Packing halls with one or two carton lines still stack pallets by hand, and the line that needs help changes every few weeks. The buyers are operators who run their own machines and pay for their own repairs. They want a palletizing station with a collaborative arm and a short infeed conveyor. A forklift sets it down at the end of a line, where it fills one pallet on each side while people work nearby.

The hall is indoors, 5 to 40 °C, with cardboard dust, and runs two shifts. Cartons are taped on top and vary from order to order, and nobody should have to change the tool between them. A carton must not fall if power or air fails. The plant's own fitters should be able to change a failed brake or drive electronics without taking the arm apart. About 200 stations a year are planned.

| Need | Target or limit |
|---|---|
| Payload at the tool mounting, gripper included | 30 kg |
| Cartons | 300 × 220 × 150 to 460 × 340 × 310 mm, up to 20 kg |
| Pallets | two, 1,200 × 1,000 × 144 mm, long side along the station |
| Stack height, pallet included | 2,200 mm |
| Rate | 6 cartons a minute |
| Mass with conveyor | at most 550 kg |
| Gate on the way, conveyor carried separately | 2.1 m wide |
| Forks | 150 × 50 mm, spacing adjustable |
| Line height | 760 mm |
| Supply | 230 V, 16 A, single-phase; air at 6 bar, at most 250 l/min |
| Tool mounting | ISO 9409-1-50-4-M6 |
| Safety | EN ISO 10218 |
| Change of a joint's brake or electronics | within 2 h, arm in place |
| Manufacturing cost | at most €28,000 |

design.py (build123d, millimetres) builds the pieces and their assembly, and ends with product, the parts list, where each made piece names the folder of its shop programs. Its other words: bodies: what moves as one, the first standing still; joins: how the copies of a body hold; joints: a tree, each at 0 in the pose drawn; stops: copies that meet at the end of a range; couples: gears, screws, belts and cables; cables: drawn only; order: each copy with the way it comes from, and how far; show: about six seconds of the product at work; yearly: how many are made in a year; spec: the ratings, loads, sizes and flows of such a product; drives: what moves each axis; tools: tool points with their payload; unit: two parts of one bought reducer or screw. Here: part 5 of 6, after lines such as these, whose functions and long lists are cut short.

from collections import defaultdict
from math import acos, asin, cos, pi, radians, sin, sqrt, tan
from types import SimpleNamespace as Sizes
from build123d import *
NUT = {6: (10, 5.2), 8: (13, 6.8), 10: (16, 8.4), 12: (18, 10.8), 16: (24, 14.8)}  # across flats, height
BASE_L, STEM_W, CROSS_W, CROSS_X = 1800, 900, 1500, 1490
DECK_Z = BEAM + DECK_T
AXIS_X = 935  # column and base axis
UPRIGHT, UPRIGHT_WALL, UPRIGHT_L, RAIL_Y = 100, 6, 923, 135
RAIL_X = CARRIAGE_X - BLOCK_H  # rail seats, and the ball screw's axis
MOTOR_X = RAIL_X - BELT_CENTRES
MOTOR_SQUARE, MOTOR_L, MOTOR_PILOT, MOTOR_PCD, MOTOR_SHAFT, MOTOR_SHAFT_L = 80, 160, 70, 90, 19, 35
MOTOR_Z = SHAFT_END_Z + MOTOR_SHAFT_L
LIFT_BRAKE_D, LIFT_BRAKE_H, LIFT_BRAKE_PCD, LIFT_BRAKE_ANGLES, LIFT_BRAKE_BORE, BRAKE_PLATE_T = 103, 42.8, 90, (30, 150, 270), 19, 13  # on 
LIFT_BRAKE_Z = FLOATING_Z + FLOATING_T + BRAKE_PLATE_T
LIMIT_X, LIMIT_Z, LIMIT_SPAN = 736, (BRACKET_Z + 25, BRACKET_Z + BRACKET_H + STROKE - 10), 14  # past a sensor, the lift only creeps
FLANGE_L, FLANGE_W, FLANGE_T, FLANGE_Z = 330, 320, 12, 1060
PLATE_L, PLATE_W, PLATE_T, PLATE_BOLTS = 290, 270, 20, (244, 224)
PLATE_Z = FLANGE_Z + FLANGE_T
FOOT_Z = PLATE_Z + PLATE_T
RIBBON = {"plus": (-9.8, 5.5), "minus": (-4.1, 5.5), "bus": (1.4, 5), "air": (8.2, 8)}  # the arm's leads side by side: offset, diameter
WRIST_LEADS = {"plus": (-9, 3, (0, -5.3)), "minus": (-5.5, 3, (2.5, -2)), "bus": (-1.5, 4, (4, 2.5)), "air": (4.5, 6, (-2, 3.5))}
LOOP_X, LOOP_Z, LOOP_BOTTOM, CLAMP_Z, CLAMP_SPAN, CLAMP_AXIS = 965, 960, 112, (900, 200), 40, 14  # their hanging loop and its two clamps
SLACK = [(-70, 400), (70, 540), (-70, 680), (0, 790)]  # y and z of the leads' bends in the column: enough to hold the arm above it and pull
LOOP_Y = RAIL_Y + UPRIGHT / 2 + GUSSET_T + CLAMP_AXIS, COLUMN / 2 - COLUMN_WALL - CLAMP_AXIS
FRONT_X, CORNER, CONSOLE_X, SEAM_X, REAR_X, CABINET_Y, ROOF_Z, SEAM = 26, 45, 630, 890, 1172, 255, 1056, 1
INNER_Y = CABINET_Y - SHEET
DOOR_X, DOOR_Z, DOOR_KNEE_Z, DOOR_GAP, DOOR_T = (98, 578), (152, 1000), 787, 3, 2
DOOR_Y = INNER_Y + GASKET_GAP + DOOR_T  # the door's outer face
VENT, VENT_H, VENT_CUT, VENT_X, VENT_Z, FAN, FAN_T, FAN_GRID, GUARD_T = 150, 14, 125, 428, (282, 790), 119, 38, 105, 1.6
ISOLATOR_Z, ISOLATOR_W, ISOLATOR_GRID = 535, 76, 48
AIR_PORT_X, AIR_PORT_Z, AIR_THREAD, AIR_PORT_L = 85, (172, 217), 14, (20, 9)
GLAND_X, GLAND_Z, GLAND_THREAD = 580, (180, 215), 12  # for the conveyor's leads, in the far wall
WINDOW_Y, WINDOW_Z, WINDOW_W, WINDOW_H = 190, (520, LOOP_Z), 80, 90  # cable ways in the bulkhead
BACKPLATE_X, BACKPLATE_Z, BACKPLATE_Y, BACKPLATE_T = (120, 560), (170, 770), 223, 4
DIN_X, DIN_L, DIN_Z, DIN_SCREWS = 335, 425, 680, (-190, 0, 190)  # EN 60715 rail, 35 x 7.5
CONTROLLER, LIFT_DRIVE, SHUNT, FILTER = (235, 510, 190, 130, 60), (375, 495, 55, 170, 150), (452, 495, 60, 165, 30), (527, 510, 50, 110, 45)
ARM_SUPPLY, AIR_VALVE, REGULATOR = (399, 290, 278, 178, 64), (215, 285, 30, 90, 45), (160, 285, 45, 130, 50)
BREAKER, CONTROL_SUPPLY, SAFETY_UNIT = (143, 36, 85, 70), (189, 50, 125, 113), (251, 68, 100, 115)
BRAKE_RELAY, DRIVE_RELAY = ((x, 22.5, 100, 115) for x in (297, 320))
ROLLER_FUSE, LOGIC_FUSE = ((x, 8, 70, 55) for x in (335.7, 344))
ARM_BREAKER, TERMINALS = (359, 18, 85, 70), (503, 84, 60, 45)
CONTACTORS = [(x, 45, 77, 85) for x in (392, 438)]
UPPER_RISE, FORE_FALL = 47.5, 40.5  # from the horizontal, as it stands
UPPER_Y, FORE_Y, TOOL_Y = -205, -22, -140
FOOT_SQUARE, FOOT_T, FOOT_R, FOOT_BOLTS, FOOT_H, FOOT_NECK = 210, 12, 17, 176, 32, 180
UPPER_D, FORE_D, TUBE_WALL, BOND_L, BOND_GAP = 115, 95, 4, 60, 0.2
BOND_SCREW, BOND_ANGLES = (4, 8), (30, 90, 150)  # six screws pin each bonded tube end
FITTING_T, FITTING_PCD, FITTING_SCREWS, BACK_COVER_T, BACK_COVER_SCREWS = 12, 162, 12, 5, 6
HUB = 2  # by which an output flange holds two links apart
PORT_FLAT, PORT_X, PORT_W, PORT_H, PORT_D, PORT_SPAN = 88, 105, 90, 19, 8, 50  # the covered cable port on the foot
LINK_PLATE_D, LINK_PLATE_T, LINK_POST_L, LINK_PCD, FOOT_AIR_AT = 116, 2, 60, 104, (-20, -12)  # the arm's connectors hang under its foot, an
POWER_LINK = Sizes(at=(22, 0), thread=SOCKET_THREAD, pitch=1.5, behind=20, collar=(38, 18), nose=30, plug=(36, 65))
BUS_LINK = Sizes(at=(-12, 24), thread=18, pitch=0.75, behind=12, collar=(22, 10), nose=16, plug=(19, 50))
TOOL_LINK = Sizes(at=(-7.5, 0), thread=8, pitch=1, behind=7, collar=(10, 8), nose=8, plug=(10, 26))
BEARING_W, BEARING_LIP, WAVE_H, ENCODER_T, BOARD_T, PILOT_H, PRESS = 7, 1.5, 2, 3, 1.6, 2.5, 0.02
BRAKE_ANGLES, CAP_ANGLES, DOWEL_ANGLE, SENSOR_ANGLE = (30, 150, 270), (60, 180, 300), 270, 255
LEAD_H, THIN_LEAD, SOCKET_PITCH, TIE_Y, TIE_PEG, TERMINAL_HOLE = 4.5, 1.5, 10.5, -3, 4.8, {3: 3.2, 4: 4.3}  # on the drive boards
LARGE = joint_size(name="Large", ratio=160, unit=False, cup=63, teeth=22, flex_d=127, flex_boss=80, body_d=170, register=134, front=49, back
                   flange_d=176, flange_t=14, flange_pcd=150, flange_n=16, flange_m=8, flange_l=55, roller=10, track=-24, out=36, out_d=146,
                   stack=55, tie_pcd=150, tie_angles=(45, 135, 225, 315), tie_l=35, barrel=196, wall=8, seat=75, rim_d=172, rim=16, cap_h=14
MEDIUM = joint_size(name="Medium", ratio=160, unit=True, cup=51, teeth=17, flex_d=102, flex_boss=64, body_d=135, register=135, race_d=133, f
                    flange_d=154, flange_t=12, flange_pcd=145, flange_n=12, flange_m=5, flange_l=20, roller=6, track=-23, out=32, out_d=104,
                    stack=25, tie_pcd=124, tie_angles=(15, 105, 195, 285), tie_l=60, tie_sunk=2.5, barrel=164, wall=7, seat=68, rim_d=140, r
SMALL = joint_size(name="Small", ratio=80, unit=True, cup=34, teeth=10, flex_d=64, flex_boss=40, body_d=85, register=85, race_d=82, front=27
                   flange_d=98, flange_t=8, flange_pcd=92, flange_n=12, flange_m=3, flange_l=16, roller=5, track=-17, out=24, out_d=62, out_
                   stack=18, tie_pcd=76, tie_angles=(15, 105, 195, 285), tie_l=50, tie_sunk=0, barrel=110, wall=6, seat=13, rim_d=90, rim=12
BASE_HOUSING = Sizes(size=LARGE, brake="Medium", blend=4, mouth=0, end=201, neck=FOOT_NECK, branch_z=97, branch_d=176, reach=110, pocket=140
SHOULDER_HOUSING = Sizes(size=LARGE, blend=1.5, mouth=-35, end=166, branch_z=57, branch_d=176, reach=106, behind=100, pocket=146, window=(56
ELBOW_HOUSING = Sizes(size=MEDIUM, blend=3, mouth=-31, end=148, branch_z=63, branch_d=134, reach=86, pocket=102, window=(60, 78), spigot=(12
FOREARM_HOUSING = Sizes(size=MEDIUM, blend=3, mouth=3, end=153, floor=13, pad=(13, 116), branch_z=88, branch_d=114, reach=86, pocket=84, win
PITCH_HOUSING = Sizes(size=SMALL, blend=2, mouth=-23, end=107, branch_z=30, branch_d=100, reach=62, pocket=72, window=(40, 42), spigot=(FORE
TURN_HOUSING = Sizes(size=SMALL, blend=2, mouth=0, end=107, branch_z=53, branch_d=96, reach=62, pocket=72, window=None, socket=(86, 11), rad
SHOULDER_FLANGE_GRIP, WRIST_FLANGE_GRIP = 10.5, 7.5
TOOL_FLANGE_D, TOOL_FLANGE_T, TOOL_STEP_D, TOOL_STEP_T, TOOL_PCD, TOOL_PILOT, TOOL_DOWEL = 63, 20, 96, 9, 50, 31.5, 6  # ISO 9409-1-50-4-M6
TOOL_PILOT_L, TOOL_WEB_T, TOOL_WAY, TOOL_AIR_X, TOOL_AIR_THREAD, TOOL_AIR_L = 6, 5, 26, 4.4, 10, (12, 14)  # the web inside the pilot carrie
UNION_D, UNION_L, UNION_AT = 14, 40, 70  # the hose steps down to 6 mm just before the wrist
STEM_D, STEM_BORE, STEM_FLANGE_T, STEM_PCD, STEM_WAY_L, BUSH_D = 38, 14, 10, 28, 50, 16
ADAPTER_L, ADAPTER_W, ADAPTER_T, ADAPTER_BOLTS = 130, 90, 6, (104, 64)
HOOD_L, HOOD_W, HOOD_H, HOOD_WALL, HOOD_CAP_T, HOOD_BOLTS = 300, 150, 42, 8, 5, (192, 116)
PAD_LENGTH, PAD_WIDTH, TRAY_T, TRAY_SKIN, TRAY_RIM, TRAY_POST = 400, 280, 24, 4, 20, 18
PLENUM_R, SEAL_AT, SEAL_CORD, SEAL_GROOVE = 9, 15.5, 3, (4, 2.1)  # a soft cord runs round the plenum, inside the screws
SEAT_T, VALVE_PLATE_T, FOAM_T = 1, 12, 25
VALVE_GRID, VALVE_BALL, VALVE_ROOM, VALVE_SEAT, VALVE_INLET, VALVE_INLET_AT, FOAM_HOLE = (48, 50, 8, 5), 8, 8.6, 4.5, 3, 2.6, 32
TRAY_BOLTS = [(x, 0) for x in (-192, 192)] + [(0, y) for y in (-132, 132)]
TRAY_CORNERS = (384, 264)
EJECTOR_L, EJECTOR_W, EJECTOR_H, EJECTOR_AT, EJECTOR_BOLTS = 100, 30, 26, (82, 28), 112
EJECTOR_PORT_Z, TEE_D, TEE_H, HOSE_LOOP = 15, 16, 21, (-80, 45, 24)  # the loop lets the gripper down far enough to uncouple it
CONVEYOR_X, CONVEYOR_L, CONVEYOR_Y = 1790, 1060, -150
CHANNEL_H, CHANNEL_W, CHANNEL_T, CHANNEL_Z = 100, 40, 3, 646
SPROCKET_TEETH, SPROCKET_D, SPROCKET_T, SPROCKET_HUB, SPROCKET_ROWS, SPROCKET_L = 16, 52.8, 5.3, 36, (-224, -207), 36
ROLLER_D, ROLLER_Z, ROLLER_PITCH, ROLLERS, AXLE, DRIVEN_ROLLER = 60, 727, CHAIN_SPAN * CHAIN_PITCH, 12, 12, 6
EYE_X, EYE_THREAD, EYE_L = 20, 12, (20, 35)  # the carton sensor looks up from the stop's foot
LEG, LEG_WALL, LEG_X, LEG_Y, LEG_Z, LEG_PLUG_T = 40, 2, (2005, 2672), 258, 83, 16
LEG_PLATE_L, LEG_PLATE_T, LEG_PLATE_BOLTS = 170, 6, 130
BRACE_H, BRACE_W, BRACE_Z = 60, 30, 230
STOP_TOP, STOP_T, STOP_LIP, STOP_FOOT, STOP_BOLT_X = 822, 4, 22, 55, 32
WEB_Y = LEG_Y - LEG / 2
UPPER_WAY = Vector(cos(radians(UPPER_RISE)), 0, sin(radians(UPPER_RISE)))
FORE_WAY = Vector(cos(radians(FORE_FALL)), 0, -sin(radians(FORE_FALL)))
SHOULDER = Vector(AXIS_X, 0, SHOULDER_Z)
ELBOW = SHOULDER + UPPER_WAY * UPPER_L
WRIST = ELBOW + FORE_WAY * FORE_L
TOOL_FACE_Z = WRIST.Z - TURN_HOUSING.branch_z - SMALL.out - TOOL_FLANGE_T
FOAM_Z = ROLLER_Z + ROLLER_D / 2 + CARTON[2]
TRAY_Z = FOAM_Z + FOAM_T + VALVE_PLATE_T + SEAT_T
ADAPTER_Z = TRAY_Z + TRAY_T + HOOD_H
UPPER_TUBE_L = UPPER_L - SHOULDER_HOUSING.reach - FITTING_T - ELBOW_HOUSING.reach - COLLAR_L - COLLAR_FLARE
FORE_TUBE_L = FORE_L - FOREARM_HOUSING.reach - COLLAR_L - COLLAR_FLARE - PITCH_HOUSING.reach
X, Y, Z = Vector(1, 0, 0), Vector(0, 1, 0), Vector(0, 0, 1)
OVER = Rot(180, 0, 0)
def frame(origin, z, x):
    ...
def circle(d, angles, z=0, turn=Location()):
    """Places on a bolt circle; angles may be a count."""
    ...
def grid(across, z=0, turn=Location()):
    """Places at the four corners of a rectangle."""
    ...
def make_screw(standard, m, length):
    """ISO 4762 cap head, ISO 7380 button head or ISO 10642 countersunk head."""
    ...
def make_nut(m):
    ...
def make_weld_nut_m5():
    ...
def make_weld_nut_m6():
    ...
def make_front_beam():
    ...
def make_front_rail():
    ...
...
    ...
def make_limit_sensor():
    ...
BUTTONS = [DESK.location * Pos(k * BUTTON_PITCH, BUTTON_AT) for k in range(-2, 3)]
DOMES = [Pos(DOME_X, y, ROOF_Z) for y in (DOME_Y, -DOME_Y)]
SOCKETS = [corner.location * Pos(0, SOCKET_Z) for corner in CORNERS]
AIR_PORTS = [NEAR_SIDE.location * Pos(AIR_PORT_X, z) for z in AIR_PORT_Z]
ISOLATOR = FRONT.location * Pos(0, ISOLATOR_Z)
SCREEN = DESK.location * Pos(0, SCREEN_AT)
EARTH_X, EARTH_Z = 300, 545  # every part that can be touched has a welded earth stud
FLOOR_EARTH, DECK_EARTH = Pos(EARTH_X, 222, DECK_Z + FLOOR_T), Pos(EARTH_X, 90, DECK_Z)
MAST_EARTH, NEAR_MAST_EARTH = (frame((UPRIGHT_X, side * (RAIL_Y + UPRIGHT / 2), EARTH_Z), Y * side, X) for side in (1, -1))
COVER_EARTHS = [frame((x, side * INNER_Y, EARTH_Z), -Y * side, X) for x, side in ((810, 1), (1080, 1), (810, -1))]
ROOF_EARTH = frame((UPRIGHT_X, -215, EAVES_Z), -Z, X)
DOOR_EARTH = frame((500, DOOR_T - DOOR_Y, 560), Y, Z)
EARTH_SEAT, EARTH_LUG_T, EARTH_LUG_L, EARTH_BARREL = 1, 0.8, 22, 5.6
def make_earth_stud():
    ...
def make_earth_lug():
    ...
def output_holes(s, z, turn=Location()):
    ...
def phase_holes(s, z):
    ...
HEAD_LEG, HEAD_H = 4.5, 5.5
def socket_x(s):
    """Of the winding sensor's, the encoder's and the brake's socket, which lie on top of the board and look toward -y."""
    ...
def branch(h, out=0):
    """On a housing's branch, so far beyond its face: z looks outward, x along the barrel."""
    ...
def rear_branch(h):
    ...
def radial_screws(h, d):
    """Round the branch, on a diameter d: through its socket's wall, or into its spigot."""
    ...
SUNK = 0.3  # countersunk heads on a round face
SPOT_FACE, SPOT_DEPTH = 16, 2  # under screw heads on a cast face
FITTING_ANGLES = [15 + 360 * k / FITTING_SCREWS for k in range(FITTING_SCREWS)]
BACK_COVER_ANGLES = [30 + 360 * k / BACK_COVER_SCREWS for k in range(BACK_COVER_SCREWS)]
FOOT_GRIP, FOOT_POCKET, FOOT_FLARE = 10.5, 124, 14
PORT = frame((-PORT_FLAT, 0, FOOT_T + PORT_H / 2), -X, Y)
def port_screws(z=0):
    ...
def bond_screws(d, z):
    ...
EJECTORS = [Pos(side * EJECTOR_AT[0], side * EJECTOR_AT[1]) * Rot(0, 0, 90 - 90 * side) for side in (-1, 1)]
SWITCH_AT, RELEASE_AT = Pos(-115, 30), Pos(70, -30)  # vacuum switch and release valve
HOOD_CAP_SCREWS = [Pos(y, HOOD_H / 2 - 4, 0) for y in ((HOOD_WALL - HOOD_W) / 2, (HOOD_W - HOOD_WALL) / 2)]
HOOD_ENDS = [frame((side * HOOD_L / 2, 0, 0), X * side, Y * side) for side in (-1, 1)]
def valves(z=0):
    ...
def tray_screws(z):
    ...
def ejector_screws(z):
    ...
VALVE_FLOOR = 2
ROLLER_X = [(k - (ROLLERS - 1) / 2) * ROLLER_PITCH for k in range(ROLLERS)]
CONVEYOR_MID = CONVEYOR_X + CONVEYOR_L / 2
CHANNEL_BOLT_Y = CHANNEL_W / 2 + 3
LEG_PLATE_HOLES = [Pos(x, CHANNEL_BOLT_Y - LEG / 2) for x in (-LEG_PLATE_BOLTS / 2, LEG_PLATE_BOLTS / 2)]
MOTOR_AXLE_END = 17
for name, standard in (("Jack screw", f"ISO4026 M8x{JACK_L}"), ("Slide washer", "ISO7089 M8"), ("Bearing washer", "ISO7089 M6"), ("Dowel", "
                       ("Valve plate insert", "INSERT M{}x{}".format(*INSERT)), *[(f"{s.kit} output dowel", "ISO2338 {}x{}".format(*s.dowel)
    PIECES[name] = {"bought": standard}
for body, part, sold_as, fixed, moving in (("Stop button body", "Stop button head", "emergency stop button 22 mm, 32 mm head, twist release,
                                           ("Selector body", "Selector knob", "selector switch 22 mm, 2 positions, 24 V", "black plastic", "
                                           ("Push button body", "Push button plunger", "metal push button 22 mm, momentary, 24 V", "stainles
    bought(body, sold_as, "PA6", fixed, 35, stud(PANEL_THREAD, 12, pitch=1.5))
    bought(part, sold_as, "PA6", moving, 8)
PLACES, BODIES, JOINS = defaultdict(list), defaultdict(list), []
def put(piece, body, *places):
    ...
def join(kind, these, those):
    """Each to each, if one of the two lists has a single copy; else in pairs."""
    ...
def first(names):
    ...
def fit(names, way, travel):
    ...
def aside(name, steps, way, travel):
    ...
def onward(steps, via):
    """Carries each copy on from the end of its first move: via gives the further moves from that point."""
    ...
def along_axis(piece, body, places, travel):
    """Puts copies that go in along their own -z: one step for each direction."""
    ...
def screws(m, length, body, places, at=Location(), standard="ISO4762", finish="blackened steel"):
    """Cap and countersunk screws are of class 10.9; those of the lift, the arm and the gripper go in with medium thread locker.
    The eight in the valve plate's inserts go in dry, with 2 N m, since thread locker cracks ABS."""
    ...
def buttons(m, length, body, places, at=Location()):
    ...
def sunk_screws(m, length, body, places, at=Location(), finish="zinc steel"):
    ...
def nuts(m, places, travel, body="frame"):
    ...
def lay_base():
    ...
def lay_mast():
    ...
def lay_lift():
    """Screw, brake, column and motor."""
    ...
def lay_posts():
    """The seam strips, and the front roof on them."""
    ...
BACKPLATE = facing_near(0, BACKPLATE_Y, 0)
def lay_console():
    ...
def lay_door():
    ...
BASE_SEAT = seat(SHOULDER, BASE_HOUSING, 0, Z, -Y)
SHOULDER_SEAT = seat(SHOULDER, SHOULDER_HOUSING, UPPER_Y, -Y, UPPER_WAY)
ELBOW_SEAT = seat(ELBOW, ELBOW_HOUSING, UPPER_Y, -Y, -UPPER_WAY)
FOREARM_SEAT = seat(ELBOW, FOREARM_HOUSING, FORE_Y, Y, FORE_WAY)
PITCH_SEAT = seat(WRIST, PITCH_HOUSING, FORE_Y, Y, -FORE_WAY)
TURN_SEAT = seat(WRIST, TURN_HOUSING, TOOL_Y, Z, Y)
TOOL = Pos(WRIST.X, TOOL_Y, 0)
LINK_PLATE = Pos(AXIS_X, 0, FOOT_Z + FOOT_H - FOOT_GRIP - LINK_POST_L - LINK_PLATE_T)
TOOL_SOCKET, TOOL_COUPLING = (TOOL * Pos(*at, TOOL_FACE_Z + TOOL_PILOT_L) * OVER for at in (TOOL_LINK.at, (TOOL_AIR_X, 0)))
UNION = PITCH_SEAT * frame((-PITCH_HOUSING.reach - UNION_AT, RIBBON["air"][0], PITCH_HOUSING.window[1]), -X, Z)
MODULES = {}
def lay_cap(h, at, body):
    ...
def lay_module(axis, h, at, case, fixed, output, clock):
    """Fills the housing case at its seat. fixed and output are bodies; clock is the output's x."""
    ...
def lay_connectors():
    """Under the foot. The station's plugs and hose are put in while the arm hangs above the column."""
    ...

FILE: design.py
def lay_arm():
    """The arm is built, wired and tested on the bench, and set on its plate as a unit."""
    plate = put("Arm plate", "column", Pos(AXIS_X, 0, PLATE_Z))
    dowels = put("Dowel", "column", *[Pos(AXIS_X, 0, FOOT_Z - 12) * p for p in FOOT_DOWELS])
    join("press", dowels, plate)
    on_column = fit(plate, Z, 20) + screws(10, 30, "column", grid(PLATE_BOLTS, FOOT_Z), Pos(AXIS_X, 0)) + fit(dowels, Z, 15)

    case = put("Base housing", "turret", BASE_SEAT)
    module, face = lay_module("base", BASE_HOUSING, BASE_SEAT, case, "turret", "column", X)
    module += fit(put("Foot", "column", Pos(AXIS_X, 0, FOOT_Z)), -Z, 15) + screws(LARGE.out_m, LARGE.out_l, "column", output_holes(LARGE, -FOOT_GRIP, OVER), face)
    port = Pos(AXIS_X, 0, FOOT_Z) * PORT
    module += along_axis("Port cover", "column", [port], 15) + screws(4, 20, "column", port_screws(PORT_X - PORT_FLAT - 9), port)
    steps = first(case) + module + lay_connectors()

    def radially(h, at, d, body):
        return sunk_screws(*h.radial[:2], body, radial_screws(h, d - 2 * SUNK), at, "zinc steel" if hasattr(h, "socket") else "blackened steel")

    def pinned(at, d, z, body):
        return sunk_screws(*BOND_SCREW, body, bond_screws(d - 2 * SUNK, z), at, "blackened steel")

    h = SHOULDER_HOUSING
    case = put("Shoulder housing", "upper arm", SHOULDER_SEAT)
    module, face = lay_module("shoulder", h, SHOULDER_SEAT, case, "upper arm", "turret", Z)
    module += fit(put("Shoulder flange", "turret", face), Y, 15) + screws(LARGE.out_m, LARGE.out_l, "turret", output_holes(LARGE, -SHOULDER_FLANGE_GRIP, OVER), face)
    rear, front = SHOULDER_SEAT * rear_branch(h), SHOULDER_SEAT * branch(h)
    module += fit(put("Back cover", "upper arm", rear), -UPPER_WAY, 15) + sunk_screws(3, 10, "upper arm", circle(FITTING_PCD, BACK_COVER_ANGLES, BACK_COVER_T), rear)
    steps += aside("shoulder joint", first(case) + module, -Y, 40) + radially(BASE_HOUSING, BASE_SEAT, BASE_HOUSING.branch_d, "turret")

    fitting, tube = put("Shoulder fitting", "upper arm", front), put("Upper tube", "upper arm", front * Pos(0, 0, FITTING_T))
    flare = put("Upper collar", "upper arm", ELBOW_SEAT * branch(ELBOW_HOUSING))
    join("glue", tube, fitting + flare)  # epoxy, in a jig
    link = first(fitting) + fit(tube, UPPER_WAY, BOND_L + 10) + fit(flare, UPPER_WAY, BOND_L + 10)
    link += [step for z in (BOND_L / 2, UPPER_TUBE_L - BOND_L / 2) for step in pinned(front, UPPER_D, FITTING_T + z, "upper arm")]
    steps += aside("upper link", link, UPPER_WAY, 15) + screws(6, 16, "upper arm", circle(FITTING_PCD, FITTING_ANGLES, FITTING_T - 6.5), front)

    case = put("Elbow housing", "upper arm", ELBOW_SEAT)
    join("glue", flare, case)  # retaining compound
    module, face = lay_module("elbow", ELBOW_HOUSING, ELBOW_SEAT, case, "upper arm", "forearm", FORE_WAY)
    steps += aside("elbow joint", first(case) + module, UPPER_WAY, 35) + radially(ELBOW_HOUSING, ELBOW_SEAT, ELBOW_HOUSING.branch_d, "upper arm")
    h = FOREARM_HOUSING
    hub = put("Forearm housing", "forearm", FOREARM_SEAT)
    steps += fit(hub, Y, 15) + screws(MEDIUM.out_m, MEDIUM.out_l, "forearm", output_holes(MEDIUM, h.floor - SPOT_DEPTH), FOREARM_SEAT)

    case, tube = put("Pitch housing", "forearm", PITCH_SEAT), put("Forearm tube", "forearm", PITCH_SEAT * branch(PITCH_HOUSING))
    flare = put("Forearm collar", "forearm", FOREARM_SEAT * branch(h))
    join("glue", tube, case + flare)  # epoxy, in a jig
    join("glue", flare, hub)  # retaining compound
    link = first(case) + fit(put("Hose union", "forearm", UNION), -FORE_WAY, 50) + fit(tube, -FORE_WAY, 120) + radially(PITCH_HOUSING, PITCH_SEAT, FORE_D, "forearm") + fit(flare, -FORE_WAY, BOND_L + 10)
    link += pinned(PITCH_SEAT * branch(PITCH_HOUSING), FORE_D, FORE_TUBE_L - BOND_L / 2, "forearm")
    module, face = lay_module("wrist pitch", PITCH_HOUSING, PITCH_SEAT, case, "forearm", "wrist", Z)
    module += fit(put("Wrist flange", "wrist", face), -Y, 15) + screws(SMALL.out_m, SMALL.out_l, "wrist", output_holes(SMALL, -WRIST_FLANGE_GRIP, OVER), face)
    steps += aside("forearm link", link + module, FORE_WAY, 35) + radially(h, FOREARM_SEAT, h.branch_d, "forearm")

    case = put("Turn housing", "wrist", TURN_SEAT)
    module, face = lay_module("tool turn", TURN_HOUSING, TURN_SEAT, case, "wrist", "tool", X)
    flange = first(put("Tool flange", "tool", face)) + along_axis("Tool socket", "tool", [TOOL_SOCKET], 15) + along_axis("Tool coupling", "tool", [TOOL_COUPLING], 20)
    module += aside("tool flange", flange, -Z, 15) + screws(SMALL.out_m, SMALL.out_l, "tool", output_holes(SMALL, -WRIST_FLANGE_GRIP, OVER), face)
    steps += aside("tool joint", first(case) + module, -Y, 25) + radially(TURN_HOUSING, TURN_SEAT, TURN_HOUSING.branch_d, "wrist")

    for h, at, body in [(m.housing, m.at, m.fixed) for m in MODULES.values()] + [(FOREARM_HOUSING, FOREARM_SEAT, "forearm")]:  # once the leads are drawn through and made fast
        steps += lay_cap(h, at, body)
    # The base joint is turned so that the shoulder uncovers each of these screws in turn
    bolts = onward(screws(12, 30, "column", grid((FOOT_BOLTS, FOOT_BOLTS), FOOT_Z + FOOT_T), Pos(AXIS_X, 0)), lambda start: (X * (start.X - AXIS_X),))
    return on_column + aside("arm", steps, Z, 160) + bolts


def lay_gripper():
    at = lambda z: TOOL * Pos(0, 0, z)
    stem, pin = put("Stem", "tool", at(TOOL_FACE_Z)), put("Tool dowel", "tool", at(TOOL_FACE_Z - 7) * Pos(TOOL_PCD / 2, 0))
    join("press", pin, stem)
    steps = along_axis("Tool plug", "tool", [TOOL_SOCKET], 10) + aside("stem", first(stem) + fit(pin, Z, 12), -Z, 40) + screws(6, 20, "tool", circle(TOOL_PCD, DIAGONALS, TOOL_FACE_Z - STEM_FLANGE_T, OVER), TOOL)
    adapter, bush = put("Adapter plate", "tool", at(ADAPTER_Z)), put("Hose bush", "tool", at(ADAPTER_Z))
    join("press", bush, adapter)
    steps += fit(adapter, -Z, 15) + sunk_screws(5, 16, "tool", circle(STEM_PCD, 4, ADAPTER_Z, OVER), TOOL) + fit(bush, -Z, 15)
    plate, foam, top = put("Valve plate", "tool", at(FOAM_Z + FOAM_T)), put("Foam pad", "tool", at(FOAM_Z)), at(TRAY_Z + TRAY_T)
    join("glue", foam, plate)  # self-adhesive, renewed when worn
    ball = FOAM_Z + FOAM_T + VALVE_FLOOR + VALVE_BALL / 2
    seats = put("Seat sheet", "tool", at(TRAY_Z - SEAT_T))
    join("glue", seats, plate)  # transfer adhesive, which seals each cell from the next
    tray = first(put("Gripper body", "tool", at(TRAY_Z))) + fit(put("Plenum seal", "tool", at(TRAY_Z + SEAL_GROOVE[1] - SEAL_CORD / 2)), -Z, 10)
    inserts = put("Valve plate insert", "tool", *[TOOL * p for p in tray_screws(TRAY_Z - SEAT_T)])
    join("press", inserts, plate)  # set in hot
    pad = first(plate) + fit(inserts, Z, 15) + fit(put("Valve ball", "tool", *[TOOL * p for p in valves(ball)]), Z, 15) + fit(seats, Z, 15) + aside("plenum", tray, Z, 15)
    pad += screws(5, 35, "tool", [Pos(x, y) for x, y in TRAY_BOLTS], top) + sunk_screws(5, 35, "tool", grid(TRAY_CORNERS), top) + fit(foam, -Z, 15)
    pad += fit(put("Ejector", "tool", *[top * e for e in EJECTORS]), Z, 15) + screws(4, 12, "tool", ejector_screws(4), top) + along_axis("Vacuum switch", "tool", [top * SWITCH_AT], 10)
    pad += along_axis("Release valve", "tool", [top * RELEASE_AT], 10) + along_axis("Air tee", "tool", [top], 12)
    pad += fit(put("Ejector hood", "tool", top), Z, 40) + screws(6, 55, "tool", grid(HOOD_BOLTS, HOOD_H), top) + along_axis("Hood cap", "tool", [top * end for end in HOOD_ENDS], 15)
    pad += buttons(4, 12, "tool", [end * p * Pos(0, 0, HOOD_CAP_T) for end in HOOD_ENDS for p in HOOD_CAP_SCREWS], top)
    return steps + aside("gripper", pad, -Z, 15) + screws(6, 12, "tool", grid(ADAPTER_BOLTS, ADAPTER_Z + ADAPTER_T), TOOL)


ROLLER_COPIES = {}


def lay_conveyor():
    """One roller has the motor, and chains lead from it to all others."""
    corners = [(x, s) for x in LEG_X for s in (-1, 1)]
    stand = [Pos(x, CONVEYOR_Y + s * LEG_Y) * Rot(0, 0, 90 - 90 * s) for x, s in corners]
    legs = put("Leg", "frame", *[p * frame((0, 0, LEG_Z + LEG_PLUG_T), X, Z) for p in stand])
    plugs, plates = put("Leg plug", "frame", *[p * Pos(0, 0, LEG_Z) for p in stand]), put("Leg plate", "frame", *[p * Pos(0, 0, CHANNEL_Z - LEG_PLATE_T) for p in stand])
    long = put("Long brace", "frame", *[Pos(LEG_X[0] + LEG / 2, CONVEYOR_Y + s * LEG_Y, BRACE_Z) for s in (-1, 1)])
    cross = put("Cross brace", "frame", *[frame((x, CONVEYOR_Y - WEB_Y, BRACE_Z), Z, Y) for x in LEG_X])
    for these, those in ((legs, plugs), (legs, plates), (legs, long), (legs[:2], cross[:1]), (legs[2:], cross[1:])):
        join("weld", these, those)  # MAG
    steps = first(cross[:1]) + fit(legs[:2], -X, 50) + fit(long, X, 20) + fit(legs[2:], X, 20) + fit(cross[1:], X, 50) + fit(plugs, -Z, 20) + fit(plates, Z, 20)
    for k, p in enumerate(stand):
        foot = first(put("Leveller base", "frame", Pos(p.position)) + put("Leveller stud", "frame", p)) + nuts(16, [p * Pos(0, 0, LEG_Z - NUT[16][1])], 70)
        steps += aside(f"levelling foot {k + 1}", foot, -Z, 55)
    rails = put("Conveyor rail", "frame", *[Pos(CONVEYOR_MID, CONVEYOR_Y + s * WEB_Y, CHANNEL_Z) * Rot(0, 0, 90 - 90 * s) for s in (1, -1)])
    steps += fit(rails[:1], Z, 20)
    axles = [frame((CONVEYOR_MID + x, CONVEYOR_Y, ROLLER_Z), Y, X) for x in ROLLER_X]
    for k, place in enumerate(axles, 1):
        piece = "Motor roller" if k == DRIVEN_ROLLER else "Roller"
        ROLLER_COPIES[k], = put(piece, f"roller {k}", place)
        steps += fit([ROLLER_COPIES[k]] + put(f"{piece} axle", "frame", place), -Y, 30)
    steps += [{"put": put("Chain", "frame", place * Pos(0, 0, SPROCKET_ROWS[k % 2])), "in_place": "wound"} for k, place in enumerate(axles[:-1])]
    steps += fit(rails[1:], -Y, 50) + nuts(AXLE, [axles[DRIVEN_ROLLER - 1] * turn * Pos(0, 0, WEB_Y + CHANNEL_T) for turn in (Location(), OVER)], 50)
    stop = Pos(CONVEYOR_X - STOP_T, CONVEYOR_Y, CHANNEL_Z)
    eye = stop * Pos(EYE_X, 0)
    end = first(put("Stop plate", "frame", stop)) + fit(put("Carton sensor", "frame", eye), -Z, 45)
    end += fit(put("Sensor nut", "frame", eye * OVER), Z, 45) + fit(put("Sensor nut", "frame", eye * Pos(0, 0, -STOP_T)), -Z, 25)
    steps += aside("stop", end, -X, 70)
    for holes, below, length in (([p * h for p in stand for h in LEG_PLATE_HOLES], LEG_PLATE_T, 20), ([Pos(CONVEYOR_X + STOP_BOLT_X, CONVEYOR_Y + s * (WEB_Y + CHANNEL_BOLT_Y)) for s in (-1, 1)], STOP_T, 16)):
        steps += screws(8, length, "frame", [p * Pos(0, 0, CHANNEL_Z - below) * OVER for p in holes]) + nuts(8, [p * Pos(0, 0, CHANNEL_Z + CHANNEL_T) for p in holes], 15)
    return aside("conveyor", steps, X, 400) + fit(put("Carton", "tool", TOOL * Pos(0, 0, FOAM_Z)), X, 1000)


ORDER = lay_base() + lay_mast() + lay_lift() + lay_posts() + lay_console() + lay_door() + lay_arm() + lay_gripper() + lay_conveyor()


# ======== Wires and hoses

BROWN, BLUE, EARTH, RED, DARK, SIGNAL, ORANGE, HOSE = (f"{colour} plastic" for colour in ("#6b4226", "#2a58b8", "#9cc020", "#c02020", "#181818", "#8a8c90", "#e87410", "#48a8e8"))
BEND_RATIO = 3.1  # bend radius, in cable diameters
TOP_LANE, MID_LANE, LOW_LANE, HOSE_LANE, FRONT_LANE = 760, 600, 395, 160, 110
CABLES = []


def cable(d, finish, *stops):
    """Runs through its stops, each (body, point) or (body, point, bend radius), and rounds every corner."""
    points = [Vector(stop[1]) for stop in stops]
    ways = [(b - a).normalized() for a, b in zip(points, points[1:])]
    through = [(stops[0][0], points[0], ways[0])]
    for (body, _, *wide), corner, before, after in zip(stops[1:], points[1:], ways, ways[1:]):
        turn, r = acos(min(before.dot(after), 1)), wide[0] if wide else BEND_RATIO * d
        if turn < 0.1:
            through.append((body, corner, (before + after).normalized()))
            continue
        inward, steps = (after - before * cos(turn)).normalized(), 1 + int(turn > 1)
        centre = corner - before * r * tan(turn / 2) + inward * r
        through += [(body, centre + (before * sin(a) - inward * cos(a)) * r, before * cos(a) + inward * sin(a)) for a in (turn * k / steps for k in range(steps + 1))]
    through.append((stops[-1][0], points[-1], ways[-1]))
    through = [b for a, b in zip([None] + through, through) if a is None or (a[1] - b[1]).length > 0.5]
    CABLES.append({"d": d, "finish": finish, "through": [[body, [round(v, 2) for v in point], [round(v, 3) for v in way]] for body, point, way in through]})


def run(start, *moves):
    """Points from start: each move is a point, or sets some of x, y and z. Letters alone take their values from the last point."""
    points = [Vector(start)]
    for move in moves:
        if isinstance(move, str):
            move = {axis: getattr(moves[-1], axis.upper()) for axis in move}
        points.append(Vector(*(move.get(axis, v) for axis, v in zip("xyz", points[-1]))) if isinstance(move, dict) else move)
    return points


def on(body, points):
    return [(body, point) for point in points]


def lead(d, finish, *moves):
    cable(d, finish, *on("frame", run(*moves)))


def pair(d, finishes, *moves):
    """Two single cores side by side."""
    points = run(*moves)
    for side, finish in zip((-1, 1), finishes):
        shift = Vector(1, 1, 1) * side * 0.4 * d
        ends = [p + shift - way * shift.dot(way) for p, way in ((points[0], (points[1] - points[0]).normalized()), (points[-1], (points[-2] - points[-1]).normalized()))]
        cable(d, finish, *on("frame", ends[:1] + [p + shift for p in points[1:-1]] + ends[1:]))


def spot(place, x=0, y=0, z=0):
    return (place * Pos(x, y, z)).position


def terminal(unit, edge, across, depth):
    """On the upper (1) or lower (-1) face of a unit, so far from its middle and from the backplate."""
    x, z, _, height = unit[:4] if len(unit) == 5 else (unit[0], DIN_Z, *unit[1:3])
    return spot(BACKPLATE, x + across, z + edge * height / 2, depth)


def lay_supplies():
    mains, control, (one, two) = (BROWN, BLUE), (RED, DARK), CONTACTORS
    top, mid, low, heavy = dict(z=TOP_LANE), dict(z=MID_LANE), dict(z=LOW_LANE), RIBBON["plus"][1]
    pair(3.5, mains, spot(SOCKETS[0], z=-22), spot(SOCKETS[0], z=-55), dict(z=ISOLATOR_Z - 65), "xy", spot(ISOLATOR, 0, -30, -30))
    pair(3.5, mains, spot(ISOLATOR, 0, 30, -30), dict(z=TOP_LANE - 15), "xy", terminal(BREAKER, 1, 0, 25))
    pair(3.5, mains, terminal(BREAKER, -1, 0, 12), mid, "x", terminal(FILTER, 1, 0, 12))
    pair(3.5, mains, terminal(FILTER, -1, 0, 14), dict(z=LOW_LANE + 35), dict(x=BACKPLATE_X[1] + 8), top, "x", terminal(TERMINALS, 1, 30, 14))
    pair(3.5, mains, terminal(TERMINALS, 1, -10, 12), top, "x", terminal(CONTROL_SUPPLY, 1, 18, 12))
    pair(3.5, mains, terminal(TERMINALS, 1, 10, 26), top, dict(x=BACKPLATE_X[1] + 18), low, "x", terminal(ARM_SUPPLY, 1, 125, 26))
    pair(3.5, mains, terminal(TERMINALS, -1, -6, 26), dict(z=MID_LANE + 6), "x", terminal(LIFT_DRIVE, 1, 12, 26))
    feed, way_in = terminal(ARM_SUPPLY, 1, -60, 36), terminal(ARM_BREAKER, -1, 0, 36)
    lead(heavy, RED, feed, dict(z=MID_LANE - 12), way_in - Z * 16, way_in)
    lead(heavy, RED, terminal(ARM_BREAKER, 1, 0, 36), dict(z=TOP_LANE - 12), "x", terminal(one, 1, 6, 36))
    lead(heavy, RED, terminal(one, -1, 0, 40), dict(z=MID_LANE + 20), "x", terminal(two, -1, 0, 40))
    shunt = terminal(SHUNT, 1, 24, 20)
    lead(4.5, RED, terminal(two, 1, 6, 52), dict(z=TOP_LANE - 12), "x", dict(z=MID_LANE + 35), shunt + Z * 18, shunt)
    lead(4.5, DARK, terminal(ARM_SUPPLY, 1, 53, 22), terminal(SHUNT, -1, 0, 22))
    lead(2.4, RED, terminal(ARM_SUPPLY, 1, -58, 24), dict(z=MID_LANE), terminal(LOGIC_FUSE, -1, 0, 24))
    for unit, across, depth, lane in ((DRIVE_RELAY, 0, 26, 745), (BRAKE_RELAY, 0, 32, 745), (TERMINALS, -36, 9, 735)):  # GATE, BRAKE and LOGIC
        lead(2.4, RED, terminal(LOGIC_FUSE, 1, 0, depth), dict(z=lane), "x", terminal(unit, 1, across, depth))
    lead(2.4, RED, terminal(CONTROL_SUPPLY, -1, 8, 12), dict(z=MID_LANE + 8), "x", terminal(ROLLER_FUSE, -1, 0, 12))
    lead(2.4, RED, terminal(ROLLER_FUSE, 1, 0, 20), dict(z=TOP_LANE - 18), "x", terminal(DRIVE_RELAY, 1, -4, 20))
    lead(2.4, DARK, terminal(CONTROL_SUPPLY, -1, 0, 7), dict(z=MID_LANE + 6), "x", terminal(TERMINALS, -1, -28, 7))  # the motor roller's return
    pair(2.4, control, terminal(CONTROL_SUPPLY, -1, 0, 50), terminal(CONTROLLER, 1, CONTROL_SUPPLY[0] - CONTROLLER[0], 50))
    pair(2.4, control, terminal(CONTROL_SUPPLY, -1, 18, 62), mid, "x", terminal(SAFETY_UNIT, -1, -20, 62))
    pair(2.4, control, terminal(CONTROL_SUPPLY, 1, -18, 70), dict(z=TOP_LANE + 30), spot(SCREEN, -110, 0, -90), spot(SCREEN, -110, 0, -48))
    lug = lambda at, turn, out=0, layer=0: spot(at * Rot(0, 0, turn), EARTH_LUG_L + out, 0, EARTH_SEAT + EARTH_BARREL / 2 + 0.2 + EARTH_LUG_T * layer)
    lead(3.5, EARTH, spot(SOCKETS[0], 0, -7, -22), spot(SOCKETS[0], 0, -7, -90), dict(z=DECK_Z + 25), lug(FLOOR_EARTH, 180, 60, 1), lug(FLOOR_EARTH, 180, 0, 1))
    lead(3.5, EARTH, lug(FLOOR_EARTH, 0), dict(x=CONSOLE_X - 12), dict(z=MID_LANE + 25), "xy", terminal(TERMINALS, -1, 34, 24))
    lead(3.5, EARTH, lug(FLOOR_EARTH, 270, 0, 2), lug(FLOOR_EARTH, 270, 42, 2), lug(DECK_EARTH, 90, 15), lug(DECK_EARTH, 90))
    lead(3.5, EARTH, terminal(TERMINALS, -1, 8, BACKPLATE_Y - lug(MAST_EARTH, 180, 0, 1).Y), mid, dict(x=CONSOLE_X - 14), "z", lug(MAST_EARTH, 180, 0, 1))
    lead(3.5, EARTH, lug(MAST_EARTH, 0), lug(MAST_EARTH, 0, 20), "y", lug(COVER_EARTHS[0], 180, 0, 1))
    lead(3.5, EARTH, lug(NEAR_MAST_EARTH, 0), lug(NEAR_MAST_EARTH, 0, 14), dict(z=EARTH_Z - 100), lug(COVER_EARTHS[2], 180, 14) - Z * 100, "z", lug(COVER_EARTHS[2], 180))
    lead(3.5, EARTH, lug(NEAR_MAST_EARTH, 90, 0, 1), lug(NEAR_MAST_EARTH, 90, 40, 1), lug(ROOF_EARTH, 0, 20) - Z * 60, "z", lug(ROOF_EARTH, 0))
    slack = dict(y=INNER_Y - 26), dict(z=EARTH_Z - 250), dict(x=lug(COVER_EARTHS[1], 180, 20).X), dict(z=EARTH_Z)  # lets the rear cover be drawn off
    lead(3.5, EARTH, lug(COVER_EARTHS[0], 0), lug(COVER_EARTHS[0], 0, 20), *slack, "y", lug(COVER_EARTHS[1], 180))
    bond = run(terminal(TERMINALS, -1, 22, 26), dict(z=MID_LANE + 12), dict(y=0), Vector(DOOR_X[1] - 35, -190, 760))
    cable(3.5, EARTH, *on("frame", bond), *on("door", [spot(DOOR_EARTH, 130, 0, 15), lug(DOOR_EARTH, 0, 40), lug(DOOR_EARTH, 0)]))
    fan = run(terminal(CONTROL_SUPPLY, -1, -15, 72), mid, dict(y=20), Vector(DOOR_X[1] - 35, -190, 560))
    cable(4, DARK, *on("frame", fan), *on("door", run((VENT_X + FAN / 2 + 35, -DOOR_Y + 30, VENT_Z[0] + 90), dict(z=VENT_Z[0] + 30), dict(x=VENT_X + FAN / 2))))

def lay_signals():
    strip = lambda k: spot(BACKPLATE, CONTROLLER[0] - 80 + 9 * k, CONTROLLER[1] + CONTROLLER[3] / 2 - 10, CONTROLLER[4] + 8)
    out, mid, low = dict(y=FRONT_LANE), dict(z=MID_LANE), dict(z=LOW_LANE)
    for k, (place, depth) in enumerate([*zip(BUTTONS[1:4], (40, 35, 35)), (SCREEN * Pos(-70, 0), 48), *[(dome, 20) for dome in DOMES]]):
        lead(4, SIGNAL, strip(k), out, dict(z=MID_LANE + 4 * k), dict(y=FRONT_LANE - 25), dict(z=DIN_Z + 8 * k), spot(place, z=-depth - 40), spot(place, z=-depth))
    for across, place, depth in ((-24, BUTTONS[0], 45), (-14, BUTTONS[4], 35)):  # stop and brake release
        bend = spot(place, z=-depth - 40)
        lead(4, SIGNAL, terminal(SAFETY_UNIT, 1, across, 76), dict(z=TOP_LANE), dict(y=FRONT_LANE - 40), bend + X * 40, bend, spot(place, z=-depth))
    for k, (unit, across) in enumerate(((CONTACTORS[1], -12), (CONTACTORS[0], -12), (DRIVE_RELAY, 4), (BRAKE_RELAY, 4))):
        lead(3.5, SIGNAL, terminal(SAFETY_UNIT, 1, 8 * k - 4, 56), dict(z=TOP_LANE + 18 - 6 * k), "x", terminal(unit, 1, across, 56))
    lead(4, SIGNAL, terminal(SAFETY_UNIT, -1, 0, 30), terminal(CONTROLLER, 1, SAFETY_UNIT[0] - CONTROLLER[0], 30))
    lead(4, SIGNAL, terminal(SAFETY_UNIT, -1, -20, 40), mid, dict(x=BACKPLATE_X[0] - 12), "z", spot(SOCKETS[1], z=-50), spot(SOCKETS[1], z=-22))
    lead(4, SIGNAL, terminal(SAFETY_UNIT, -1, 20, 72), mid, "x", terminal(LIFT_DRIVE, 1, -10, 72))  # safe torque off
    for relay, across, drop, way in ((BRAKE_RELAY, 0, 11, -28), (DRIVE_RELAY, -4, 15, -33), (DRIVE_RELAY, 4, 19, -38)):  # BRAKE, GATE and the motor roller's supply
        lead(2.4, RED, terminal(relay, -1, across, 18), dict(z=MID_LANE + drop), "x", terminal(TERMINALS, -1, way, 18))
    lead(4, RED, terminal(LIFT_DRIVE, 1, -20, 64), dict(z=MID_LANE + 10), "x", terminal(DRIVE_RELAY, -1, 6, 64))  # to the contacts of the motor's brake
    lead(4, RED, terminal(CONTROLLER, 1, DRIVE_RELAY[0] - CONTROLLER[0] - 4, 50), terminal(DRIVE_RELAY, -1, -4, 50))  # and of the screw's
    lead(3.5, SIGNAL, terminal(CONTROLLER, 1, 80, 18), dict(z=MID_LANE - 3), "x", terminal(TERMINALS, -1, -20, 18))
    lead(4, SIGNAL, terminal(CONTROLLER, -1, 70, 45), low, "x", terminal(LIFT_DRIVE, -1, -15, 45))
    pair(2.4, (RED, DARK), terminal(CONTROLLER, -1, AIR_VALVE[0] - CONTROLLER[0], 20), terminal(AIR_VALVE, 1, 0, 20))
    lead(3.5, SIGNAL, terminal(CONTROLLER, -1, REGULATOR[0] - CONTROLLER[0] + 19, 25), spot(BACKPLATE, REGULATOR[0] + 19, REGULATOR[1] + 30, 25))
    for k, z in enumerate(LIMIT_Z):
        sensor = Vector(LIMIT_X - 9, RAIL_Y - UPRIGHT / 2 - 17, z)
        lead(4, SIGNAL, terminal(CONTROLLER, -1, 40 + 10 * k, 57 - 5 * k), low, dict(x=BACKPLATE_X[1] + 30 - 6 * k), dict(z=WINDOW_Z[0] + 8 * k), dict(x=CONSOLE_X + 20), "y", "z", sensor)
    to_mast = lambda z: (spot(BACKPLATE, LIFT_DRIVE[0] + LIFT_DRIVE[2] / 2, WINDOW_Z[0] + z, 120), dict(x=SHUNT[0]), dict(x=BACKPLATE_X[1] + 30, y=WINDOW_Y - 20), dict(x=CONSOLE_X + 16), "y")
    plug = lambda k: Vector(MOTOR_X + 12 * k, MOTOR_SQUARE / 2 + 6, MOTOR_Z + MOTOR_L - 25)
    for k, d, finish in ((-1, 7, ORANGE), (0, 6, SIGNAL)):  # the lift motor's power and its encoder
        lead(d, finish, *to_mast(10 * k - 12), plug(k) + Z * 60, plug(k))
    from_relay = lambda across, z: (terminal(DRIVE_RELAY, 1, across, 74), dict(z=TOP_LANE + 42 - across), dict(x=BACKPLATE_X[1] + 20 - across), dict(z=WINDOW_Z[0] + z), dict(y=WINDOW_Y - 20), dict(x=CONSOLE_X + 16))
    lead(4, RED, *from_relay(4, 20), "y", plug(1) + Z * 60, plug(1))
    coil = Vector(RAIL_X, LIFT_BRAKE_D / 2, LIFT_BRAKE_Z + LIFT_BRAKE_H / 2)
    lead(4, RED, *from_relay(-4, 30), dict(y=coil.Y + 24), "z", "x", coil)
    roller, eye = Vector(CONVEYOR_MID + ROLLER_X[DRIVEN_ROLLER - 1], CONVEYOR_Y + WEB_Y + MOTOR_AXLE_END, ROLLER_Z), Vector(CONVEYOR_X - STOP_T + EYE_X, CONVEYOR_Y, CHANNEL_Z - EYE_L[0])
    for k, (d, end) in enumerate(((5, ("x", "z", roller)), (4, ("x", "y", eye)))):  # over the deck and the floor, and up the conveyor's far leg
        start = (terminal(CONTROLLER, -1, 20, 46), low) if k else (terminal(TERMINALS, -1, -13, 36), dict(z=MID_LANE - 15))
        inside = *start, dict(x=GLAND_X - 6 * k), dict(z=GLAND_Z[k]), dict(x=GLAND_X, y=INNER_Y - 25)
        leg = Vector(LEG_X[0] + 10 * k, CONVEYOR_Y + LEG_Y + 25, 140)
        floor = dict(x=BASE_L + 25), dict(z=d / 2 + 0.2), dict(x=leg.X - 30 + 14 * k, y=leg.Y + 80 + 10 * k)
        outside = dict(y=CABINET_Y + 42 + 8 * k), dict(z=DECK_Z + d / 2 + 0.2), *floor, leg, dict(z=CHANNEL_Z - 34)
        lead(d, DARK, *inside, *outside, *end)


def lay_air():
    d, inlet = RIBBON["air"][1], lambda k, z: spot(AIR_PORTS[k], z=z)
    lead(d, HOSE, inlet(1, -AIR_PORT_L[0]), "y", "z", spot(BACKPLATE, REGULATOR[0] - REGULATOR[2] / 2, REGULATOR[1] + 10, 25))
    lead(d, HOSE, spot(BACKPLATE, REGULATOR[0] + REGULATOR[2] / 2, REGULATOR[1], 25), spot(BACKPLATE, AIR_VALVE[0] - AIR_VALVE[2] / 2, REGULATOR[1], 25))
    lead(d, HOSE, spot(BACKPLATE, AIR_VALVE[0], AIR_VALVE[1] - 25, AIR_VALVE[4]), dict(y=50), inlet(0, -150), inlet(0, -AIR_PORT_L[0]))  # exhaust


class Way:
    """The way of one lead through a joint, in the joint's own frame; each stretch is given from the board outward. Ring lugs and their screws are left off"""

    def __init__(self, axis, name, y, in_tube=None):
        self.joint, self.name, self.y, self.s = MODULES[axis], name, y, MODULES[axis].size
        self.in_tube, self.plug, self.drop = in_tube or (0, y), self.s.board + BOARD_T + LEAD_H, sqrt(self.s.drop_r ** 2 - y ** 2)

    def at(self, x, y, z, body=None):
        return body or self.joint.fixed, spot(self.joint.at, x, y, z)

    def from_terminal(self, terminal, corner):
        centre = Vector(terminal[:2])
        edge = centre + (Vector(corner) - centre).normalized() * {0: 5, 3: 4.5, 4: 6, 5: 6.5}[terminal[2]]
        return [self.at(edge.X, edge.Y, self.plug), self.at(*corner, self.plug)]

    def down(self):
        return [self.at(*self.in_tube, self.s.wall0), self.at(*self.in_tube, -self.s.out - (16 if self.s.kit == "Large" else TURN_HOUSING.reach + HUB - self.drop), self.joint.output)]

    def tube(self):
        if self.s.kit == "Small":
            return self.from_terminal(self.s.inward[self.name], self.in_tube) + self.down()
        return self.from_terminal(self.s.inward[self.name], (self.s.tie_x + 7, self.y)) + [self.at(*self.in_tube, self.plug)] + self.down()

    def out(self):
        h, x = self.joint.housing, self.drop
        z = h.window[1] + 4 * (self.s.kit == "Large") if h.window else h.branch_z - 1.5
        return [self.at(-x, self.y, self.s.wall1 + 5)] * (self.s.kit == "Small") + [self.at(-x, self.y, z), self.at(-h.reach - 8, self.y, z)]

    def branch(self):
        return self.from_terminal(self.s.outward[self.name], (6 * (self.s.kit == "Small") - self.drop, self.y)) + self.out()

    def over(self, d):
        """A hose passes over the board, from the tube to the branch."""
        top, x = self.s.board + BOARD_T + 16 - d / 2, self.drop if self.s.kit == "Large" else self.s.board_flat + 3
        return self.down()[::-1] + [self.at(*self.in_tube, top), self.at(-x, self.y, top)] + self.out()


def lay_arm_leads():
    def link(name):
        """The lead's ends at its connector under the foot: the station's, and the arm's."""
        c, x = BUS_LINK if name == "bus" else POWER_LINK, {"plus": 5, "minus": -5}.get(name, 0)
        at, below, above = (FOOT_AIR_AT, *AIR_PORT_L[::-1]) if name == "air" else (c.at, c.collar[1] + c.plug[1], c.behind)
        return spot(LINK_PLATE * Pos(*at), x, 0, -below), spot(LINK_PLATE * Pos(*at), x, 0, above)

    def loop(name):
        """Up the console, along the loop bar, down, and up inside the column."""
        o, end = RIBBON[name][0], link(name)[0]
        x, r = LOOP_X - o, (LOOP_Y[0] - LOOP_Y[1]) / 2
        fixed = run(*starts[name], dict(x=BACKPLATE_X[1] + 42 + o), dict(z=LOOP_Z - o), dict(x=x), dict(z=CLAMP_Z[0] - 10))
        inside = [(x, LOOP_Y[1], CLAMP_Z[1] + 60), *[(x, y, z) for y, z in SLACK], (end.X, end.Y, FLANGE_Z - 140), end]
        return on("frame", fixed) + [("column", (x, y, LOOP_BOTTOM), r) for y in LOOP_Y] + on("column", inside)

    def foot(name):
        start = link(name)[1]
        return on("column", [start, start + Z * 10])

    def twist(first, before, after, second):
        """From one joint's stops to the next one's, the leads wind round each other."""
        (body, a), (_, b) = before[-1], after[0]
        u, v = (Plane(way.joint.at).y_dir * way.y for way in (first, second))
        across = u + v if (u + v).length > 0.1 else u.cross(b - a)
        return before + [(body, (a - u + b - v) / 2 + across.normalized() * u.length)] + after

    def forearm(y):
        h = FOREARM_HOUSING
        return on("forearm", [spot(FOREARM_SEAT, 0, -y, h.window[1]), spot(FOREARM_SEAT, -h.reach - 60, -y, h.window[1])])

    def wrist(name):
        y, _, in_tube = WRIST_LEADS[name]
        return [Way(axis, name, y, in_tube) for axis in ("wrist pitch", "tool turn")]

    depth = BACKPLATE_Y - LOOP_Y[0]
    starts = {"plus": (terminal(CONTACTORS[1], 1, 0, depth), dict(z=TOP_LANE + 25)), "minus": (terminal(ARM_SUPPLY, 1, 90, depth), dict(z=LOW_LANE + 8)),
              "bus": (terminal(TERMINALS, -1, 14, depth), dict(z=MID_LANE + 18)),
              "air": (spot(BACKPLATE, AIR_VALVE[0] + AIR_VALVE[2] / 2, AIR_VALVE[1] - 25, depth), dict(x=ARM_SUPPLY[0] - ARM_SUPPLY[2] / 2 - 5), dict(z=HOSE_LANE))}
    for name, finish in (("plus", RED), ("minus", DARK), ("bus", SIGNAL)):
        o, d = RIBBON[name]
        base, shoulder, elbow = (Way(axis, name, o) for axis in ("base", "shoulder", "elbow"))
        cable(d, finish, *loop(name))
        cable(d, finish, *foot(name), *base.tube()[::-1])
        cable(d, finish, *twist(base, base.branch(), shoulder.tube()[-2::-1], shoulder))
        cable(d, finish, *twist(shoulder, shoulder.branch(), elbow.branch()[::-1], elbow))
        (y, d, _), (pitch, turn) = WRIST_LEADS[name], wrist(name)
        cable(d, finish, *Way("elbow", "fused" if name == "plus" else name, y).tube(), *forearm(y), *pitch.branch()[::-1])
        cable(d, finish, *pitch.tube(), *turn.branch()[-3::-1])

    hood, (o, d), thin, (pitch, turn) = TOOL * Pos(0, 0, TRAY_Z + TRAY_T), RIBBON["air"], WRIST_LEADS["air"][1], wrist("air")
    base, shoulder, elbow = (Way(axis, "air", o) for axis in ("base", "shoulder", "elbow"))
    hose = twist(shoulder, twist(base, foot("air") + base.over(d), shoulder.over(d)[1:], shoulder), elbow.over(d)[::-1], elbow)
    cable(d, HOSE, *loop("air"))
    cable(d, HOSE, *hose, *forearm(o), *on("forearm", [spot(UNION, z=UNION_L + 30), spot(UNION, z=UNION_L)]))
    hose = on("forearm", [spot(UNION), spot(UNION, z=-15)]) + pitch.over(thin)[::-1] + turn.over(thin)[-3:0:-1]
    cable(thin, HOSE, *hose, *on("tool", [spot(TOOL_COUPLING, z=-TOOL_AIR_L[0] - 10), spot(TOOL_COUPLING, z=-TOOL_AIR_L[0])]))
    (x, y, z), stem = HOSE_LOOP, TOOL_FACE_Z - STEM_WAY_L
    inside = [spot(TOOL, 3, 0, stem), spot(hood, 3, 0, z), spot(hood, 3, y, z), spot(hood, x, y, z), spot(hood, x, 0, EJECTOR_PORT_Z), spot(hood, -TEE_D / 2, 0, EJECTOR_PORT_Z)]
    cable(thin, HOSE, *on("tool", [spot(TOOL_COUPLING, z=TOOL_AIR_L[1]), *inside]))
    for ejector, side in zip(EJECTORS, (-1, 1)):
        cable(thin, HOSE, *on("tool", run(spot(hood, 0, side * TEE_D / 2, EJECTOR_PORT_Z), "y", spot(hood * ejector, -EJECTOR_L / 2, 0, EJECTOR_PORT_Z))))
    for side, unit, rim, bow in ((-1, SWITCH_AT, 8, (-60, -45)), (1, RELEASE_AT, 10, (5, -58))):  # two cores each, from the board to the socket, and on from the plug
        y, z, end = -1.3 * side, HOOD_H - HOOD_WALL - 4, spot(hood * unit, -rim * side, 0, 20)
        wire = Way("tool turn", "bus", 0, (3.8, 2.6 * side)).tube()[:-1]
        cable(2.4, SIGNAL, *wire, *on("tool", [spot(TOOL, -4.5, -y, TOOL_FACE_Z + TOOL_FLANGE_T + 3), spot(TOOL_SOCKET, 0, y, -TOOL_LINK.behind)]))
        start = spot(TOOL_SOCKET, 0, -y, TOOL_LINK.collar[1] + TOOL_LINK.plug[1])
        cable(2.4, SIGNAL, *on("tool", [start, spot(TOOL, -3.5, y, stem), spot(hood, -3.5, y, z), spot(hood, *bow, z), end - X * 25 * side + Z * 8, end - X * 10 * side, end]))


def lay_joint_leads():
    """The leads of motor, winding sensor, encoder and brake pass the board's flats, and are made fast on top of it."""
    for joint in MODULES.values():
        s = joint.size
        add_lead = lambda d, finish, *points: cable(d, finish, *on(joint.fixed, [spot(joint.at, *p) for p in points]))
        winding, top, rise = s.stack1 + s.overhang, s.board + BOARD_T + 2, s.board_side + s.lead_d / 2 + 0.3
        for x, y, _ in (p.position for p in phase_holes(s, 0)):
            add_lead(s.lead_d, ORANGE, (x, y, winding), (x, y, s.wall1 + 5), (x, rise, s.board - 6), (x, rise, top))
        sensor, encoder, brake = socket_x(s)
        hole = s.lead_r * sin(radians(SENSOR_ANGLE))
        starts = ([(sensor, hole, winding), (sensor, hole, s.wall1 + 8)], [(encoder, -s.ring_d / 2 - 1.3, s.brake1 + HEAD_H - 0.5)], [(brake, -sqrt(s.brake_d ** 2 / 4 - brake ** 2), s.wall1 + 6)])
        for start, finish in zip(starts, (BLUE, SIGNAL, RED)):
            x, _, z = start[-1]
            add_lead(THIN_LEAD, finish, *start, (x, -s.board_side - 3.8, z), (x, -s.board_side - 3.8, top), (x, 2 - s.board_side, top))


lay_supplies()
lay_signals()
lay_air()
lay_arm_leads()
lay_joint_leads()

# ======== Motion

BEND = UPPER_RISE + FORE_FALL  # of the elbow, as it stands
LEAN = 90 - UPPER_RISE  # of the upper arm
# The controller keeps each axis within its range, and the arm off itself, the cabinet and the conveyor; the rotary axes have no hard stops.
# Each board stores its joint's count of turns, and the brake holds the joint while the power is off.
# Stretched out with the gripper and 30 kg, shoulder and elbow hold 940 and 400 N m; their brakes hold 1,440 and 800 N m, less than the reducers' peaks.
# All of the shoulder's torque tilts the base's bearing: 1,400 N m at the drive's peak, and 1,250 if the brake stops a descent. Its 78 kN static rating allows 1,880 N m at a safety of 3.
# Rated torque is the motor's times the ratio times 0.7. The controller shares out the supply's 3 kW, so two large joints don't have full torque at full speed together.
# It moves the lift only while the arm stands still, since both at full power would draw more than 16 A.
# name, link before, link after, point, direction, range, degrees a second, rated and peak N m
AXES = [("base", "column", "turret", SHOULDER, Z, (-180, 180), 120, 1000, 1400),
        ("shoulder", "turret", "upper arm", SHOULDER + Y * UPPER_Y, Y, (-30 - LEAN, 120 - LEAN), 120, 1000, 1400),
        ("elbow", "upper arm", "forearm", ELBOW + Y * FORE_Y, Y, (-160 - BEND, 160 - BEND), 120, 480, 780),
        ("wrist pitch", "forearm", "wrist", WRIST + Y * FORE_Y, Y, (-180, 180), 234, 70, 178),
        ("tool turn", "wrist", "tool", WRIST + Y * TOOL_Y, Z, (-360, 360), 234, 70, 178)]


def hinge(name, on, moves, at, axis, **more):
    return {"name": name, "type": "hinge", "on": on, "moves": moves, "at": list(at), "axis": list(axis), **more}


def pose(lift, base, shoulder, elbow, turn, feed, seconds):
    """The wrist keeps the carton level; feed turns the conveyor's rollers."""
    return {"move": {"lift": lift, "base": base, "shoulder": shoulder, "elbow": elbow, "wrist pitch": -shoulder - elbow, "tool turn": turn, f"roller {DRIVEN_ROLLER}": -feed}, "seconds": seconds}


def copies(piece, shape):
    return [place * shape for place in PLACES[piece]]


if __name__ == "__main__":
    assembly = Compound(children=[
        *copies("Front beam", make_front_beam()),  # Front beam
        *copies("Front rail", make_front_rail()),  # Front rail
        *copies("Fork sleeve", make_fork_sleeve()),  # Fork sleeve
        *copies("Middle rail", make_middle_rail()),  # Middle rail
        *copies("Rear rail", make_rear_rail()),  # Rear rail
        *copies("Rear beam", make_rear_beam()),  # Rear beam
        *copies("Wing beam", make_wing_beam()),  # Wing beam
        *copies("Wing end", make_wing_end()),  # Wing end
        *copies("Mast pad", make_mast_pad()),  # Mast pad
        *copies("Deck", make_deck()),  # Deck
        *copies("Anchor bracket", make_anchor_bracket()),  # Anchor bracket
        *copies("Weld nut M6", make_weld_nut_m6()),  # Weld nut M6
        *copies("Weld nut M5", make_weld_nut_m5()),  # Weld nut M5
        *copies("Earth stud", make_earth_stud()),  # Earth stud
        *copies("Earth lug", make_earth_lug()),  # Earth lug
        *copies("Nut M6", make_nut(6)),  # Nut M6
        *copies("Mast foot", make_mast_foot()),  # Mast foot
        *copies("Upright", make_upright()),  # Upright
        *copies("Rail bed", make_rail_bed()),  # Rail bed
        *copies("Gusset", make_gusset()),  # Gusset
        *copies("Head plate", make_head_plate()),  # Head plate
        *copies("Loop bar", make_loop_bar()),  # Loop bar
        *copies("Cable clamp", make_cable_clamp()),  # Cable clamp
        *copies("Button screw M4x16", make_screw("ISO7380", 4, 16)),  # Button screw M4x16
        *copies("Cap screw M10x25", make_screw("ISO4762", 10, 25)),  # Cap screw M10x25
        *copies("Lift rail", make_lift_rail()),  # Lift rail
        *copies("Cap screw M8x25", make_screw("ISO4762", 8, 25)),  # Cap screw M8x25
        *copies("Lift block", make_lift_block()),  # Lift block
        *copies("Buffer", make_buffer()),  # Buffer
        *copies("Nut M10", make_nut(10)),  # Nut M10
        *copies("Cap screw M10x20", make_screw("ISO4762", 10, 20)),  # Cap screw M10x20
        *copies("Ball screw", make_ball_screw()),  # Ball screw
        *copies("Fixed support sleeve", make_fixed_support_sleeve()),  # Fixed support sleeve
        *copies("Ball nut", make_ball_nut()),  # Ball nut
        *copies("Nut bracket", make_nut_bracket()),  # Nut bracket
        *copies("Cap screw M6x25", make_screw("ISO4762", 6, 25)),  # Cap screw M6x25
        *copies("Bearing stand", make_bearing_stand()),  # Bearing stand
        *copies("Fixed support", make_fixed_support()),  # Fixed support
        *copies("Screw lock nut", make_screw_lock_nut()),  # Screw lock nut
        *copies("Screw key", make_screw_key()),  # Screw key
        *copies("Screw pulley", make_screw_pulley()),  # Screw pulley
        *copies("End washer", make_end_washer()),  # End washer
        *copies("Cap screw M6x16", make_screw("ISO4762", 6, 16)),  # Cap screw M6x16
        *copies("Cap screw M8x100", make_screw("ISO4762", 8, 100)),  # Cap screw M8x100
        *copies("Floating support ring", make_floating_support_ring()),  # Floating support ring
        *copies("Floating support", make_floating_support()),  # Floating support
        *copies("Brake plate", make_brake_plate()),  # Brake plate
        *copies("Bearing washer", make_bearing_washer()),  # Bearing washer
        *copies("Cap screw M6x30", make_screw("ISO4762", 6, 30)),  # Cap screw M6x30
        *copies("Brake key", make_brake_key()),  # Brake key
        *copies("Lift brake", make_lift_brake()),  # Lift brake
        *copies("Lift brake disc", make_lift_brake_disc()),  # Lift brake disc
        *copies("Button screw M5x50", make_screw("ISO7380", 5, 50)),  # Button screw M5x50
        *copies("Column", make_column()),  # Column
        *copies("Column end", make_column_end()),  # Column end
        *copies("Carriage plate", make_carriage_plate()),  # Carriage plate
        *copies("Column flange", make_column_flange()),  # Column flange
        *copies("Cap screw M8x90", make_screw("ISO4762", 8, 90)),  # Cap screw M8x90
        *copies("Limit sensor", make_limit_sensor()),  # Limit sensor
        *copies("Cap screw M4x12", make_screw("ISO4762", 4, 12)),  # Cap screw M4x12
        *copies("Lift motor", make_lift_motor()),  # Lift motor
        *copies("Lift motor shaft", make_lift_motor_shaft()),  # Lift motor shaft
        *copies("Motor key", make_motor_key()),  # Motor key
        *copies("Motor pulley", make_motor_pulley()),  # Motor pulley
        *copies("Motor slide", make_motor_slide()),  # Motor slide
        *copies("Cap screw M6x20", make_screw("ISO4762", 6, 20)),  # Cap screw M6x20
        *copies("Jack screw", make_jack_screw()),  # Jack screw
        *copies("Slide washer", make_slide_washer()),  # Slide washer
        *copies("Cap screw M8x50", make_screw("ISO4762", 8, 50)),  # Cap screw M8x50
